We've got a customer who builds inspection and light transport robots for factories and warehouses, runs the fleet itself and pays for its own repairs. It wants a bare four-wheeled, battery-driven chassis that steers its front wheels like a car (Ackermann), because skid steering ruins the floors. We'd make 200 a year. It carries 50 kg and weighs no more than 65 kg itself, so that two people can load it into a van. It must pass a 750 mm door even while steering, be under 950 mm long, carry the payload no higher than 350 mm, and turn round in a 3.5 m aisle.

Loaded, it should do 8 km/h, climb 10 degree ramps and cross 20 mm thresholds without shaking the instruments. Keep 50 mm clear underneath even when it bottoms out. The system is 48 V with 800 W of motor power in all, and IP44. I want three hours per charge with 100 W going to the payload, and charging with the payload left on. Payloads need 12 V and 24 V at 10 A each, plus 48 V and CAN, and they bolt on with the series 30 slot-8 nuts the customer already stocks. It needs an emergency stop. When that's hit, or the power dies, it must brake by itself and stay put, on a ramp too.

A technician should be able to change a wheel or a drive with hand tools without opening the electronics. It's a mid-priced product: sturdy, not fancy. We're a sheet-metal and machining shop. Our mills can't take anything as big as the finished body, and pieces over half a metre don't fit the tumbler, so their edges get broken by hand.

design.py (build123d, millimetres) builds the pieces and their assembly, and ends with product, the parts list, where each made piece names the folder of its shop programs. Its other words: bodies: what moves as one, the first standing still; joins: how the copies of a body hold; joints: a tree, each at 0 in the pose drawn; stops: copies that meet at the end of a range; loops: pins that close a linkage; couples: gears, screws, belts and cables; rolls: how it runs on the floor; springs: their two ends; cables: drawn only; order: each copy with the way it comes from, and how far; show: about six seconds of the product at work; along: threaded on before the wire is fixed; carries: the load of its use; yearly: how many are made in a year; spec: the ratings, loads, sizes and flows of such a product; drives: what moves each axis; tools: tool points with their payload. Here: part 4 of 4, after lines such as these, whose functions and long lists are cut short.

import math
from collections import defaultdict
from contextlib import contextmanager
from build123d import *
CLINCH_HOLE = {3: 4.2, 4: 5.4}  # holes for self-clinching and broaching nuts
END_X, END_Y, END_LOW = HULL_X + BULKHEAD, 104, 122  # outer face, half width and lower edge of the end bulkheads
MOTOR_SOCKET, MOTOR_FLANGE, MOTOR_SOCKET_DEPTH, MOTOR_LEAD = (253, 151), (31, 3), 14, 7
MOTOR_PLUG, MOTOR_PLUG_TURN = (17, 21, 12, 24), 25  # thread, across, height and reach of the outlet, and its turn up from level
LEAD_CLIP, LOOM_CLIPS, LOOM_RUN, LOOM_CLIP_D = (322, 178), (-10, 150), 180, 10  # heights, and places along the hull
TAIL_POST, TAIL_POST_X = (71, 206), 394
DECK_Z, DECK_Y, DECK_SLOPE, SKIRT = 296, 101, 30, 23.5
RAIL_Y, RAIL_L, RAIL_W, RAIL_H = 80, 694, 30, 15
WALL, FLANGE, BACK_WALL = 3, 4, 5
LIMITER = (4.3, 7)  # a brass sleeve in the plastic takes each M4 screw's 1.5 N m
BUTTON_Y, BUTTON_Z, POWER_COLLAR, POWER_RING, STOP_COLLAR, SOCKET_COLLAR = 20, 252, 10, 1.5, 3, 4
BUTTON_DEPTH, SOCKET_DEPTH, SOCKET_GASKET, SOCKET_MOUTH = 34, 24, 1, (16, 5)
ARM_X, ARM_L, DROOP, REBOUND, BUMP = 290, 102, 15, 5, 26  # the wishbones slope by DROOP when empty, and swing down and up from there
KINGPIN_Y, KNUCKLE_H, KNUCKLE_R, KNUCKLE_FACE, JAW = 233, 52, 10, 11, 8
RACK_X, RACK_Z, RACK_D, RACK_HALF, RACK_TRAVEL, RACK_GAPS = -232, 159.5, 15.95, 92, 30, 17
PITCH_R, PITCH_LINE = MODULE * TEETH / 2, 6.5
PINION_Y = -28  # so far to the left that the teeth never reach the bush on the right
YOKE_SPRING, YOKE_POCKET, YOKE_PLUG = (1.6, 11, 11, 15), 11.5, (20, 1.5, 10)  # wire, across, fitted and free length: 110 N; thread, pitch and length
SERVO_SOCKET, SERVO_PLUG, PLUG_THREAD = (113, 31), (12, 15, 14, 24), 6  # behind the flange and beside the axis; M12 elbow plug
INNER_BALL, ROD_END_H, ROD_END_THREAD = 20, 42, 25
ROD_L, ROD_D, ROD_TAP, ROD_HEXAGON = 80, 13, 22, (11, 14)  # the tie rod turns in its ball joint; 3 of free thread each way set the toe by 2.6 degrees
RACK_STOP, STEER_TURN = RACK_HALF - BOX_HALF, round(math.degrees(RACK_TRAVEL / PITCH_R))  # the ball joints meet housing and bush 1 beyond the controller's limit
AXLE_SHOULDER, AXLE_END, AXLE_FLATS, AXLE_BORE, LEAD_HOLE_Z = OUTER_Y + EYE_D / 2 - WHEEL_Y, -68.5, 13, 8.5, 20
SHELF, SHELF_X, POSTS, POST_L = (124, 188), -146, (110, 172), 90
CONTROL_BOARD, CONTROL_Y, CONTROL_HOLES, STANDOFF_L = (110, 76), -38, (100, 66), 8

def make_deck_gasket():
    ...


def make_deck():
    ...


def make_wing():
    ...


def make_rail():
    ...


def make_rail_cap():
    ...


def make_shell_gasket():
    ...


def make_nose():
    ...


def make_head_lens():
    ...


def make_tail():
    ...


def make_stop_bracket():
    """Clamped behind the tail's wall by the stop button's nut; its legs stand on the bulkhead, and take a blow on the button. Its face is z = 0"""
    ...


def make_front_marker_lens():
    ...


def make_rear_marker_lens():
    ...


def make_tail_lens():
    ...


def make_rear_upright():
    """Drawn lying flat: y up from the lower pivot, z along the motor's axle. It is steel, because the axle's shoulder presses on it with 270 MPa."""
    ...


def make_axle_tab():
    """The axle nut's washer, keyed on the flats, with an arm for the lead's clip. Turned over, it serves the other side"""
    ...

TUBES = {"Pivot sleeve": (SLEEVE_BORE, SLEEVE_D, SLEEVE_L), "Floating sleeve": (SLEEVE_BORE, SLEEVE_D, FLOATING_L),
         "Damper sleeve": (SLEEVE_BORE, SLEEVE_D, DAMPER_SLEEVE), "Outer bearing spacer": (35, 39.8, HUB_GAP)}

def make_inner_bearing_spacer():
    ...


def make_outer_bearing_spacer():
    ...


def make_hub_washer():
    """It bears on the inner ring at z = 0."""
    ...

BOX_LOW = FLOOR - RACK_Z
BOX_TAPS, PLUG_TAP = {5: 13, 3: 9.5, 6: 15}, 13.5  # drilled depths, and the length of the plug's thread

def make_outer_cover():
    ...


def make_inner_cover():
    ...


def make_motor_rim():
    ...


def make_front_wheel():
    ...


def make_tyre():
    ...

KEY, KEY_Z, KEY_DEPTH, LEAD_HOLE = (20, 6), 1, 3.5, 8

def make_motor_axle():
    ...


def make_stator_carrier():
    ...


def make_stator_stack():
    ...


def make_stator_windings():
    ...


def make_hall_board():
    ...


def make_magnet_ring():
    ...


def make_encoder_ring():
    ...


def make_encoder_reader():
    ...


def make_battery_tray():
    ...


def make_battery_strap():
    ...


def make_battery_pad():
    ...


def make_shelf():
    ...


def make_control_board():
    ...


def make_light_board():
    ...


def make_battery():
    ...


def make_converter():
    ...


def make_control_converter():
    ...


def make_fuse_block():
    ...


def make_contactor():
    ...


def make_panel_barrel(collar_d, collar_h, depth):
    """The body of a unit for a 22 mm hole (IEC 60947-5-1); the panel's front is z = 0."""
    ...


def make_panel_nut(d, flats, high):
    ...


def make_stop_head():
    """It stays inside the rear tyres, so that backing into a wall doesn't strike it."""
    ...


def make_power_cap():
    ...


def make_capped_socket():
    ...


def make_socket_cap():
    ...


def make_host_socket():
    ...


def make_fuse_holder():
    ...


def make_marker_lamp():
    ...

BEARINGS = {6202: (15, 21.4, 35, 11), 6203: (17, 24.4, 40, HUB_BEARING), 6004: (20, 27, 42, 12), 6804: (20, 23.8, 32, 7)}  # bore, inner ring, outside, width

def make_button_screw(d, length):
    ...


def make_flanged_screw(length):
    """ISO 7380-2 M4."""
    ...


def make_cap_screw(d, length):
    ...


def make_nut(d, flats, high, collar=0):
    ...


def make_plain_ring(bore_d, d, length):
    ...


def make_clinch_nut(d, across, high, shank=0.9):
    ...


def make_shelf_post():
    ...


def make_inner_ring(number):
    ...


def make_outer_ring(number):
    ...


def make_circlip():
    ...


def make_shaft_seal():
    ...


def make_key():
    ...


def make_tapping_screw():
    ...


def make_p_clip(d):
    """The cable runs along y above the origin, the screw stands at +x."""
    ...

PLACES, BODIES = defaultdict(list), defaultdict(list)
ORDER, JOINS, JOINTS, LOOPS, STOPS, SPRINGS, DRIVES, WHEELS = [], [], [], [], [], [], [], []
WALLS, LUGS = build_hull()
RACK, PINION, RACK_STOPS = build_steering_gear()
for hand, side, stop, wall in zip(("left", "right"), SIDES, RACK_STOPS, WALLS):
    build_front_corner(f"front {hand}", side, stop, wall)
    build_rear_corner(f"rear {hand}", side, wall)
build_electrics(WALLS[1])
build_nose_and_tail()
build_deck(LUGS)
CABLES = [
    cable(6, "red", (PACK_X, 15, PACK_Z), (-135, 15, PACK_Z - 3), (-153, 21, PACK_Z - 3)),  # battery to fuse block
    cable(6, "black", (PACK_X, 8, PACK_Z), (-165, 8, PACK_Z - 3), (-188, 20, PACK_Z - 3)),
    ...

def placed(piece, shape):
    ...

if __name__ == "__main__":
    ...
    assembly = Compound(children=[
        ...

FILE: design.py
        *placed("Rod end screw", make_cap_screw(8, 30)),  # Rod end screw
        *placed("Front wheel", make_front_wheel()),  # Front wheel
        *placed("Inner ring 6202", make_inner_ring(6202)),  # Inner ring 6202
        *placed("Outer ring 6202", make_outer_ring(6202)),  # Outer ring 6202
        *placed("Inner ring 6203", make_inner_ring(6203)),  # Inner ring 6203
        *placed("Outer ring 6203", make_outer_ring(6203)),  # Outer ring 6203
        *placed("Inner bearing spacer", make_inner_bearing_spacer()),  # Inner bearing spacer
        *placed("Outer bearing spacer", make_outer_bearing_spacer()),  # Outer bearing spacer
        *placed("Circlip", make_circlip()),  # Circlip
        *placed("Tyre", make_tyre()),  # Tyre
        *placed("Hub washer", make_hub_washer()),  # Hub washer
        *placed("Locknut M10", make_nut(10, 17, 6.5, 3.5)),  # Locknut M10
        *placed("Outer cover", make_outer_cover()),  # Outer cover
        *placed("Cover screw", make_cap_screw(4, 12)),  # Cover screw
        *placed("Rear upright", make_rear_upright()),  # Rear upright
        *placed("Motor axle", make_motor_axle()),  # Motor axle
        *placed("Axle key", make_key()),  # Axle key
        *placed("Lead bush", make_plain_ring(6.4, LEAD_HOLE, 4.5)),  # Lead bush
        *placed("Lead seal", make_plain_ring(MOTOR_LEAD, AXLE_BORE + 0.3, 10)),  # Lead seal
        *placed("Stator carrier", make_stator_carrier()),  # Stator carrier
        *placed("Stator stack", make_stator_stack()),  # Stator stack
        *placed("Stator windings", make_stator_windings()),  # Stator windings
        *placed("Hall board", make_hall_board()),  # Hall board
        *placed("Encoder reader", make_encoder_reader()),  # Encoder reader
        *placed("Inner cover", make_inner_cover()),  # Inner cover
        *placed("Inner ring 6004", make_inner_ring(6004)),  # Inner ring 6004
        *placed("Outer ring 6004", make_outer_ring(6004)),  # Outer ring 6004
        *placed("Axle seal", make_shaft_seal()),  # Axle seal
        *placed("Motor rim", make_motor_rim()),  # Motor rim
        *placed("Magnet ring", make_magnet_ring()),  # Magnet ring
        *placed("Encoder ring", make_encoder_ring()),  # Encoder ring
        *placed("Axle tab", make_axle_tab()),  # Axle tab
        *placed("Axle nut", make_nut(16, 24, 8)),  # Axle nut
        *placed("Converter 12 V", make_converter()),  # Converter 12 V
        *placed("Converter 24 V", make_converter()),  # Converter 24 V
        *placed("Control converter", make_control_converter()),  # Control converter
        *placed("Fuse holder", make_fuse_holder()),  # Fuse holder
        *placed("Fuse holder nut", make_panel_nut(12, 15, 2.5)),  # Fuse holder nut
        *placed("Battery tray", make_battery_tray()),  # Battery tray
        *placed("Loom clip", make_p_clip(LOOM_CLIP_D)),  # Loom clip
        *placed("Battery", make_battery()),  # Battery
        *placed("Battery strap", make_battery_strap()),  # Battery strap
        *placed("Battery pad", make_battery_pad()),  # Battery pad
        *placed("Locknut M5", make_nut(5, 8, 4.7, 1.5)),  # Locknut M5
        *placed("Shelf post", make_shelf_post()),  # Shelf post
        *placed("Shelf", make_shelf()),  # Shelf
        *placed("Board standoff", make_plain_ring(3, CLINCH_HOLE[3], STANDOFF_L)),  # Board standoff
        *placed("Control board", make_control_board()),  # Control board
        *placed("Screw M3x6", make_button_screw(3, 6)),  # Screw M3x6
        *placed("Fuse block", make_fuse_block()),  # Fuse block
        *placed("Contactor", make_contactor()),  # Contactor
        *placed("Screw M5x10", make_button_screw(5, 10)),  # Screw M5x10
        *placed("Nose", make_nose()),  # Nose
        *placed("Shell gasket", make_shell_gasket()),  # Shell gasket
        *placed("Limiter", make_plain_ring(*LIMITER, FLANGE)),  # Limiter
        *placed("Long limiter", make_plain_ring(*LIMITER, TAIL_POST_X - END_X)),  # Long limiter
        *placed("Flanged screw M4x8", make_flanged_screw(8)),  # Flanged screw M4x8
        *placed("Flanged screw M4x10", make_flanged_screw(10)),  # Flanged screw M4x10
        *placed("Flanged screw M4x35", make_flanged_screw(35)),  # Flanged screw M4x35
        *placed("Head lens", make_head_lens()),  # Head lens
        *placed("Marker lamp", make_marker_lamp()),  # Marker lamp
        *placed("Front marker lens", make_front_marker_lens()),  # Front marker lens
        *placed("Tapping screw", make_tapping_screw()),  # Tapping screw
        *placed("Light board", make_light_board()),  # Light board
        *placed("Tail", make_tail()),  # Tail
        *placed("Tail lens", make_tail_lens()),  # Tail lens
        *placed("Rear marker lens", make_rear_marker_lens()),  # Rear marker lens
        *placed("Black screw M3x12", make_button_screw(3, 12)),  # Black screw M3x12
        *placed("Board nut", make_clinch_nut(3, 5.6, 1.5, 1.5)),  # Board nut
        *placed("Power button", make_panel_barrel(25, POWER_COLLAR, BUTTON_DEPTH)),  # Power button
        *placed("Power button ring", make_plain_ring(15, 24, POWER_RING)),  # Power button ring
        *placed("Power button cap", make_power_cap()),  # Power button cap
        *placed("Panel nut", make_panel_nut(22, 25, 4)),  # Panel nut
        *placed("Stop bracket", make_stop_bracket()),  # Stop bracket
        *placed("Stop button", make_panel_barrel(28, STOP_COLLAR, BUTTON_DEPTH)),  # Stop button
        *placed("Stop button head", make_stop_head()),  # Stop button head
        *placed("Screw M4x35", make_button_screw(4, 35)),  # Screw M4x35
        *placed("Deck", make_deck()),  # Deck
        *placed("Deck gasket", make_deck_gasket()),  # Deck gasket
        *placed("Clinch nut M3", make_clinch_nut(3, 6.3, 1.5)),  # Clinch nut M3
        *placed("Wing", make_wing()),  # Wing
        *placed("Black screw M3x6", make_button_screw(3, 6)),  # Black screw M3x6
        *placed("Socket gasket", make_plain_ring(22, 27, SOCKET_GASKET / 0.8)),  # Socket gasket
        *placed("Payload socket", make_capped_socket()),  # Payload socket
        *placed("Payload socket cap", make_socket_cap()),  # Payload socket cap
        *placed("Host socket", make_host_socket()),  # Host socket
        *placed("Charging socket", make_capped_socket()),  # Charging socket
        *placed("Charging socket cap", make_socket_cap()),  # Charging socket cap
        *placed("Rail", make_rail()),  # Rail
        *placed("Rail cap", make_rail_cap()),  # Rail cap
        *placed("Black screw M3x8", make_button_screw(3, 8)),  # Black screw M3x8
        *placed("Bonded seal M4", make_plain_ring(4.5, 7, 1)),  # Bonded seal M4
        *placed("Rail screw", make_button_screw(4, 12)),  # Rail screw
    ])


def made(name, material, finish, **more):
    return {name: {"folder": name.lower().replace(" ", "_"), "material": material, "finish": finish, **more}}


def thread(male, d, pitch, start, end):
    return {"male": male, "d": d, "pitch": pitch, "from": list(start), "to": list(end)}


def unit(name, material, finish, grams, *threads, **more):
    return {"bought": name, "material": material, "finish": finish, "grams": grams, **({"threads": list(threads)} if threads else {}), **more}


STEEL, ALLOY, SHEET_ALLOY, CAST_ALLOY = "mild steel S235", "aluminium 6061-T6", "aluminium 5052-H32", "aluminium A356"
PLATE_STEEL, STAINLESS, AXLE_STEEL, CARBON_STEEL, STRONG_ALLOY = "structural steel S355", "stainless steel 303", "alloy steel 42CrMo4", "steel C45", "aluminium 7075-T6"
BLACK, CHARCOAL, WHITE, PLASTIC, RUBBER = "#2e2e30 paint", "#3c3c3e paint", "#f4f4f6 paint", "#303032 plastic", "#38383a rubber"
LINED = "mild steel strip with sintered bronze and PTFE lining"
DAMPER = "coil-over damper 160 mm between eyes, 33 mm stroke, spring 21 N/mm with 2 mm of preload"
SERVO = "steering servo 48 V 100 W with CAN driver and 50:1 planetary gearbox, size 52, pilot 32 h7, shaft 12, M12 socket at the side"
STATOR = "wound stator for a hub motor 48 V 350 W, 27 teeth"
BALL_JOINT, ROD_END = "axial ball joint M10 with tie rod 80 long, tapped M8, with hexagon and bellows groove", "high-misalignment male rod end M8, right-hand, bore 8, ball 18 wide, 24 degrees, 10 kN"
STOP, POWER = "emergency stop button 22 mm, 2 NC, 60 V 5 A, IP65", "latching push button 22 mm, green, 60 V 3 A, IP65"
PAYLOAD, CHARGING = "panel socket 22 mm with cap and a plug behind, 6 poles, 60 V 15 A, IP67", "panel socket 22 mm with cap, 2 poles and a pilot, 60 V 20 A, IP67"
PANEL_THREAD = thread(True, 22, 1, (0, 0, 0), (0, 0, -14))

product = {
    "name": "Ackermann steering UGV chassis",
    "yearly": 200,
    "pieces": {
        **made("Hull floor", STEEL, BLACK), **made("Hull side", STEEL, BLACK), **made("Right hull side", STEEL, BLACK),
        **made("Front bulkhead", PLATE_STEEL, BLACK), **made("Rear bulkhead", PLATE_STEEL, BLACK),
        **made("Arch", PLATE_STEEL, BLACK), **made("Damper bracket", PLATE_STEEL, BLACK), **made("Cross bar", PLATE_STEEL, BLACK), **made("Corner gusset", STEEL, BLACK), **made("Deck lug", PLATE_STEEL, BLACK),
        **made("Deck gasket", "foam", "black foam"), **made("Shell gasket", "foam", "black foam"), **made("Deck", SHEET_ALLOY, WHITE), **made("Wing", SHEET_ALLOY, BLACK),
        **made("Rail", "aluminium 6063-T6", "aluminium"), **made("Rail cap", "ASA", PLASTIC), **made("Nose", "ASA", BLACK), **made("Tail", "ASA", BLACK), **made("Stop bracket", STEEL, "zinc steel"),
        **made("Head lens", "resin", "white plastic"), **made("Tail lens", "acrylic", "#e8343c plastic"),
        **made("Front marker lens", "acrylic", "#f0e818 plastic"), **made("Rear marker lens", "acrylic", "#f0e818 plastic"),
        **made("Upper wishbone", ALLOY, "aluminium"), **made("Lower wishbone", ALLOY, "aluminium"),
        **made("Front upright", ALLOY, BLACK), **made("Rear upright", CARBON_STEEL, BLACK), **made("Axle tab", STEEL, "zinc steel"),
        **made("Knuckle", STRONG_ALLOY, BLACK, threads=[thread(False, 12, 1.75, (0, KNUCKLE_FACE, 0), (0, -KNUCKLE_R, 0))]),
        **made("Stub axle", AXLE_STEEL, "blackened steel", threads=[thread(True, 12, 1.75, (0, 0, -3), (0, 0, -19))]), **made("Hub washer", AXLE_STEEL, "blackened steel"),
        **{key: entry for name in [*TUBES, "Damper spacer", "Inner bearing spacer"] for key, entry in made(name, STAINLESS, "stainless steel").items()},
        **made("Rack housing", ALLOY, "aluminium", threads=[thread(False, *YOKE_PLUG[:2], (0, PINION_Y, BOX_LOW), (0, PINION_Y, BOX_LOW + PLUG_TAP))]),
        **made("Rack yoke", "acetal (POM)", "white plastic"), **made("Yoke spring", "spring steel", "steel"), **made("Rack", CARBON_STEEL, "steel"), **made("Pinion", "case-hardening steel 16MnCr5", "steel"),
        **made("Sensor cover", ALLOY, "aluminium"), **made("Magnet holder", ALLOY, "aluminium"), **made("Bellows collar", "ASA", PLASTIC),
        **made("Front wheel", CAST_ALLOY, CHARCOAL), **made("Outer cover", CAST_ALLOY, CHARCOAL), **made("Inner cover", CAST_ALLOY, CHARCOAL),
        **made("Motor rim", ALLOY, "aluminium"), **made("Motor axle", AXLE_STEEL, "blackened steel"), **made("Stator carrier", ALLOY, "aluminium"),
        **made("Battery tray", STEEL, "zinc steel"), **made("Battery strap", STEEL, "zinc steel"), **made("Shelf", SHEET_ALLOY, "aluminium"),
        **made("Control board", "FR4", "green plastic"), **made("Angle board", "FR4", "green plastic"), **made("Light board", "FR4", "white plastic"),
        "Tyre": unit("solid honeycomb tyre 240 x 60, bore 163, for a 172 mm rim", "rubber", RUBBER, 1300),
        "Stator stack": unit(STATOR, "electrical steel M400-50A", "steel", 1350),
        "Stator windings": unit(STATOR, "copper", "copper", 620),
        "Hall board": unit("Hall sensor board 5 V 20 mA, three sensors and a thermistor", "FR4", "green plastic", 6),
        "Magnet ring": unit("rotor ring for a hub motor 48 V 350 W, 30 NdFeB magnets", "steel", "steel", 710),
        "Encoder ring": unit("magnetic encoder ring 44 x 56, 64 poles", "ferrite", "dark grey plastic", 10),
        "Encoder reader": unit("magnetic encoder read head 5 V, 4096 counts", "PA6", PLASTIC, 4),
        "Damper body": unit(DAMPER, ALLOY, BLACK, 110),
        "Damper rod": unit(DAMPER, "steel", BLACK, 75),
        "Damper spring": unit(DAMPER, "spring steel", "#d81e22 paint", 95),
        "Steering servo": unit(SERVO, ALLOY, BLACK, 1450, thread(True, SERVO_PLUG[0], 1, *[(0, -SERVO_SOCKET[1] - out, -SERVO_SOCKET[0]) for out in (0, PLUG_THREAD)])),
        "Steering servo shaft": unit(SERVO, "steel", "steel", 45),
        "Inner ball joint": unit(BALL_JOINT, "steel", "zinc steel", 65, thread(True, 10, 1.5, (0, 0, -INNER_BALL), (0, 0, -INNER_BALL - 14))),
        "Tie rod": unit(BALL_JOINT, "steel", "brass", 48, thread(False, 8, 1.25, (0, 0, ROD_L), (0, 0, ROD_L - ROD_TAP))),
        "Rod end": unit(ROD_END, "steel", "brass", 26, thread(True, 8, 1.25, (0, 0, -ROD_END_H), (0, 0, ROD_END_THREAD - ROD_END_H))),
        "Rod end ball": unit(ROD_END, "bearing steel 100Cr6", "steel", 16),
        "Bellows": unit("steering rack bellows 50 to 11, six folds, 30 to 120 long", "rubber CR", "black rubber", 35),
        "Bellows clamp": unit("ear clamp 53 x 5", "stainless steel 304", "blackened steel", 5, flexible=True),
        "Bellows clip": unit("spring band clip 14.5 x 5", "stainless spring steel 301", "blackened steel", 1.3, flexible=True),
        "Battery": unit("LiFePO4 battery 48 V 20 Ah with handle, protection board, thermistor, CAN, wake input and 80 A main fuse; 60 A, 100 A for 10 s; separate charge port with diode and 15 A fuse", "ABS", "#24508c plastic", 9500),
        "Motor drive": unit("two-channel brushless servo drive 48 V, 2 x 20 A, CAN, with precharge, 12 V logic supply, stop input and normally closed brake relays", ALLOY, BLACK, 620),
        "Battery pad": unit("self-adhesive EPDM foam strip 30 x 5", "foam", "black foam", 4),
        "Converter 12 V": unit("DC converter 48 V to 12 V 15 A, potted", ALLOY, "aluminium", 300),
        "Converter 24 V": unit("DC converter 48 V to 24 V 15 A, potted", ALLOY, "aluminium", 300),
        "Control converter": unit("DC converter 48 V to 12 V 3 A, potted", ALLOY, "aluminium", 60),
        "Fuse block": unit("fuse block 58 V 100 A with minus bar, six ways on one bus: 50 A, 15 A, 15 A, 7.5 A, 3 A and a spare", "PA6", PLASTIC, 90),
        "Fuse holder": unit("panel fuse holder for 6.3 x 32, 125 V 20 A, IP67, with its fuse", "PA6", PLASTIC, 10, thread(True, 12, 1, (0, 0, 0), (0, 0, -10))),
        "Fuse holder nut": unit("panel nut M12 x 1", "brass", "nickel", 1.7, thread(False, 12, 1, (0, 0, 0), (0, 0, 2.5))),
        "Contactor": unit("DC contactor 48 V 80 A with mirror contact, coil 12 V 4 W", "PA6", "grey plastic", 180),
        "Receiver": unit("radio control receiver 2.4 GHz, 5 V, serial output", "ABS", PLASTIC, 12),
        "Power button": unit(POWER, "PA6", PLASTIC, 16, PANEL_THREAD),
        "Power button ring": unit(POWER, "stainless steel 304", "stainless steel", 3),
        "Power button cap": unit(POWER, "PC", "#38c850 plastic", 1),
        "Stop button": unit(STOP, "stainless steel 304", "stainless steel", 35, PANEL_THREAD),
        "Stop button head": unit(STOP, "PC", "#d8242c plastic", 8),
        **{name: unit(kind, "zinc", "nickel", 35, PANEL_THREAD) for name, kind in (("Payload socket", PAYLOAD), ("Charging socket", CHARGING))},
        **{name: unit(kind, "PA6", PLASTIC, 3) for name, kind in (("Payload socket cap", PAYLOAD), ("Charging socket cap", CHARGING))},
        "Host socket": unit("panel socket 22 mm with rubber cap and a plug behind, 4 poles for CAN, IP67", "PA6", PLASTIC, 14, PANEL_THREAD),
        "Motor socket": unit("keyed panel socket 22 mm, 3 poles of 25 A and 10 for signals, IP67", "PA6", PLASTIC, 16, PANEL_THREAD,
                             thread(True, MOTOR_PLUG[0], 1, (0, 0, MOTOR_FLANGE[1]), (0, 0, MOTOR_FLANGE[1] + PLUG_THREAD))),
        **{name: unit(kind, "PA6", PLASTIC, grams, thread(False, size[0], 1, (0, 0, 0), (0, 0, PLUG_THREAD + 0.5))) for name, kind, grams, size in (
            ("Motor plug", "keyed elbow plug M17, 3 poles of 25 A and 10 for signals, IP67", 14, MOTOR_PLUG), ("Servo plug", "keyed elbow plug M12, 4 poles of 6 A and 4 for signals", 9, SERVO_PLUG))},
        "Panel nut": unit("panel nut M22 x 1", "brass", "nickel", 5, thread(False, 22, 1, (0, 0, 0), (0, 0, 4))),
        "Pivot bush": unit("flanged composite bush 12 x 14 x 9, flange 20", LINED, "tin-plated steel", 3.96),
        "Kingpin bush": unit("flanged composite bush 10 x 12 x 9, flange 18", LINED, "tin-plated steel", 3.39),
        "Rack bush": unit("flanged plain bush 16 x 18 x 17, flange 24, plastic", "filled pa6 with solid lubricant", "dark grey plastic", 1.6),
        "Kingpin": unit("shoulder screw 10 x 16, M8, ISO 7379, 12.9", "alloy steel", "blackened steel", 24.1, thread(True, 8, 1.25, (0, 0, -2.8), (0, 0, -13))),
        **{name: unit(f"low head socket screw DIN7984 M8 x {length}, 8.8", "steel", "zinc steel", round(4.6 + 0.37 * length, 1), thread(True, 8, 1.25, (0, 0, 22 - length), (0, 0, -length)))
           for name, length in (("Damper top bolt", 35), ("Inner pivot bolt", 40), ("Outer pivot bolt", 45), ("Damper foot bolt", 70))},
        **{f"Flanged screw M4x{length}": unit(f"flanged button head screw ISO 7380-2 M4 x {length}, 10.9, with a nylon patch all round", "steel", "zinc steel", round(0.65 + 0.09 * length, 1),
                                              thread(True, 4, 0.7, (0, 0, min(0, 20 - length)), (0, 0, -length))) for length in (8, 10, 35)},
        **{name: unit(f"knurled compression limiter for M4, 4.3 x 7 x {length}", "brass", "brass", round(0.2 * length, 1)) for name, length in (("Limiter", FLANGE), ("Long limiter", TAIL_POST_X - END_X))},
        "Board nut": unit("knurled broaching nut M3 for circuit boards, hole 4.2", "steel", "tin-plated steel", 0.3, thread(False, 3, 0.5, (0, 0, -1.5), (0, 0, 1.5))),
        "Yoke plug": unit("headless screw plug M20 x 1.5 x 10, hexagon socket 10", "steel", "zinc steel", 19, thread(True, *YOKE_PLUG[:2], (0, 0, 0), (0, 0, YOKE_PLUG[2]))),
        "Axle seal": unit("rotary shaft seal 20 x 35 x 7, type A, nbr", "rubber NBR", "black rubber", 10),
        "Lead bush": unit("insulating bush 6.4 x 8 x 4.5", "PA6", "white plastic", 0.1),
        "Axle key": unit("parallel key DIN6885 A 6 x 6 x 20, steel C45", "steel C45", "steel", 5.3),
        "Circlip": unit("internal circlip DIN472 40 x 1.75", "spring steel", "blackened steel", 4.7, flexible=True),
        **{f"{end} loom grommet": unit(f"split grommet for a 20 mm hole, 5 mm panel, {count} cables of 3", "rubber", "black rubber", 2.5, flexible=True) for end, count in (("Front", 2), ("Rear", 3))},
        "Lead seal": unit("sealing sleeve 7 x 8.8 x 10", "rubber NBR", "black rubber", 0.3),
        "Socket gasket": unit("flat gasket 22 x 27 x 1.25", "rubber EPDM", "black rubber", 0.3),
        "Bonded seal M6": unit("bonded seal M6, 6.7 x 11 x 1, nitrile, 400 bar", "steel", "zinc steel", 0.35),
        "Bonded seal M4": unit("bonded seal M4, 4.5 x 7 x 1, nitrile, 400 bar", "steel", "zinc steel", 0.13),
        "Motor lead clip": unit("nylon P-clip 7 mm, 10 wide, M4, black", "PA6", PLASTIC, 0.7, flexible=True),
        "Loom clip": unit("nylon P-clip 10 mm, 10 wide, M4, black", "PA6", PLASTIC, 0.85, flexible=True),
        **{name: unit(f"weld stud M{d} x {length}, ISO 13918 PT, steel 4.8, copper plated", STEEL, "copper plated steel", grams, thread(True, d, pitch, (0, 0, 2), (0, 0, length)))
           for name, d, pitch, length, grams in (("Stud M4", 4, 0.7, 12, 1.04), ("Stud M5", 5, 0.8, 12, 1.62))},
        "Clip spacer": unit("spacer sleeve 4.3 x 8 x 28", ALLOY, "aluminium", 2.7),
        "Sensor magnet": unit("NdFeB disc magnet 6 x 2.5, magnetised across its diameter", "NdFeB", "nickel", 0.53),
        "Locknut M8": unit("nylon-insert lock nut DIN985 M8", "steel", "zinc steel", 5.1, thread(False, 8, 1.25, (0, 0, 0), (0, 0, 8))),
        "Locknut M10": unit("nylon-insert lock nut DIN985 M10", "steel", "zinc steel", 10.6, thread(False, 10, 1.5, (0, 0, 0), (0, 0, 10))),
        "Flange nut M4": unit("serrated nut M4 with a flange of 10, 4.6 high", "steel", "zinc steel", 1.46, thread(False, 4, 0.7, (0, 0, 0), (0, 0, 4.6))),
        "Axle nut": unit("thin nut ISO8675 M16 x 1.5, class 05", "steel", "zinc steel", 18.4, thread(False, 16, 1.5, (0, 0, 0), (0, 0, 8))),
        "Shelf post": unit("hexagon standoff M5 x 90, female both ends", "steel", "zinc steel", 35,
                           thread(False, 5, 0.8, (0, 0, 0), (0, 0, 14)), thread(False, 5, 0.8, (0, 0, POST_L), (0, 0, POST_L - 14))),
        **{f"{which} ring {number}": {"bought": f"BEARING {number}"} for number in BEARINGS for which in ("Inner", "Outer")},
        "Marker lamp": {"bought": "LED 5", "finish": "yellow plastic"},
        **{f"Black screw {size}": {"bought": f"ISO7380 {size}", "finish": "blackened steel"} for size in ("M3x6", "M3x8", "M3x12")},
        "Jam nut": {"bought": "ISO4035 M8", "finish": "brass"},
        **{name: {"bought": standard, "finish": "zinc steel"} for name, standard in {
            "Washer M4": "ISO7089 M4", "Washer M8": "ISO7089 M8", "Locknut M4": "ISO10511 M4", "Locknut M5": "ISO7040 M5",
            "Tapping screw": "TAPPING 2.9x9.5", "Rod end screw": "ISO4762 M8x30",
            "Cover screw": "ISO4762 M4x12", "Rail screw": "ISO7380 M4x12", "Cap screw M5x16": "ISO4762 M5x16",
            **{f"Screw {size}": f"ISO7380 {size}" for size in ("M3x6", "M3x12", "M4x8", "M4x35", "M5x10", "M6x12")},
            **{f"Clinch nut M{d}": f"CLINCH M{d}" for d in CLINCH_HOLE}, "Board standoff": "STANDOFF M3x8"}.items()},
    },
    "bodies": BODIES,
    "joins": JOINS,
    "joints": JOINTS,
    "loops": LOOPS,
    "stops": STOPS,
    "springs": SPRINGS,
    "couples": [{"follows": "rack", "drive": "steering", "ratio": math.radians(PITCH_R), "between": [RACK, PINION]}],
    "drives": DRIVES,
    "rolls": {"along": [-1, 0, 0], "wheels": WHEELS},
    "tools": [{"on": "Deck-1", "at": [0, 0, DECK_Z + RAIL_H], "payload_kg": 50}],
    "carries": [{"on": ["Rail-1", "Rail-2"], "newtons": 490}],

    # Rails. 48 V from the battery, behind its 80 A main fuse, to the fuse block (10 mm2): 43 A with every outlet in use, 69 A at the motors' peak. The power button wakes the pack, which reports on CAN.
    #   Through the contactor (fuse 50 A, 6 mm2): the motor drive (17 A, 40 A peak) and the steering servo (5 A peak, 0.75 mm2 behind its 7.5 A fuse).
    #     That fuse sits in a holder of its own, fed from the contactor's switched side only: no way leads from the block's live bus past the contactor, and the stop leaves both drives dead.
    #   Control converter (fuse 3 A, 0.5 mm2): 12 V, 3 A for the control board, the contactor's coil and the drive's logic, and behind a 0.5 A fuse of their own the lamps. No outlet hangs on it.
    #   Payload socket, 2.5 mm2 a pole: 12 V 15 A and 24 V 15 A from their converters (fuses 7.5 A and 15 A, 1.5 mm2), and 48 V 10 A (fuse 15 A). Each outlet has its own fuse in the hull's right side.
    #   Charging socket: 10 A (1.5 mm2) to the pack's charge port, whose diode keeps the pins dead. Its pilot pole tells the control board, which then holds the contactor open.
    #   5 V, 0.1 A and 3.3 V, 0.1 A from the control board: CAN transceiver, receiver, microcontroller and angle board. The hull carries no current.
    # Hub motors: channels 1 and 2 of the motor drive (9 A, 20 A peak each). One drag-chain lead each, good for a moving bend of 4 d, carries three phases of 1.5 mm2 with PTFE skins,
    #   and ten cores of 0.14 mm2 for Hall sensors, thermistor and encoder.
    # Steering servo: its own driver. Drive, servo, battery and the host socket hang on the control board's CAN bus. Angle board: pulse input of the control board.
    # Head light, tail light, left and right markers, contactor coil: five MOSFET outputs.
    # Stop button, two channels of opposite polarity, so that a short between them blows the board's fuse: one breaks the coil's 12 V, the other the 0 V of the drive's stop input.
    #   The control board reads both and the contactor's mirror contact, and won't start again if they differ.
    # Braking: the drive's relays short the windings whenever its stop input opens or its supply fails. The motors also park the robot,
    #   so that switched off on a slope it creeps, at 0.4 m/s laden on 10 degrees. No fans.
    # Plugs on the boards, the drive, the battery and under the deck are left out
    "cables": CABLES,
    "order": ORDER,
    "show": [
        {"light": True, "seconds": 0.4},
        {"move": {"roll": 400}, "seconds": 1.2},
        {"move": {"steering": STEER_TURN}, "seconds": 0.8},
        {"move": {"steering": -STEER_TURN}, "seconds": 1.2},
        {"move": {"steering": 0}, "seconds": 0.6},
        {"move": {"roll": 550, "steering": 0, "front left lower arm": BUMP}, "seconds": 0.6},
        {"move": {"roll": 700, "steering": 0, "front left lower arm": 0}, "seconds": 0.6},
        {"move": {"roll": 1150, "rear left lower arm": BUMP}, "seconds": 0.9},
        {"move": {"roll": 1300, "rear left lower arm": 0}, "seconds": 0.6},
    ],
    "spec": {"size": [840, 600, 310], "grams": 55000, "volts": 48, "watts": 800, "ip": 44,
             "work": [{"drive": "steering", "by": "motor", "out": "rack", "travel": 2 * RACK_TRAVEL, "newtons": 500, "rated": 10000}]},
}
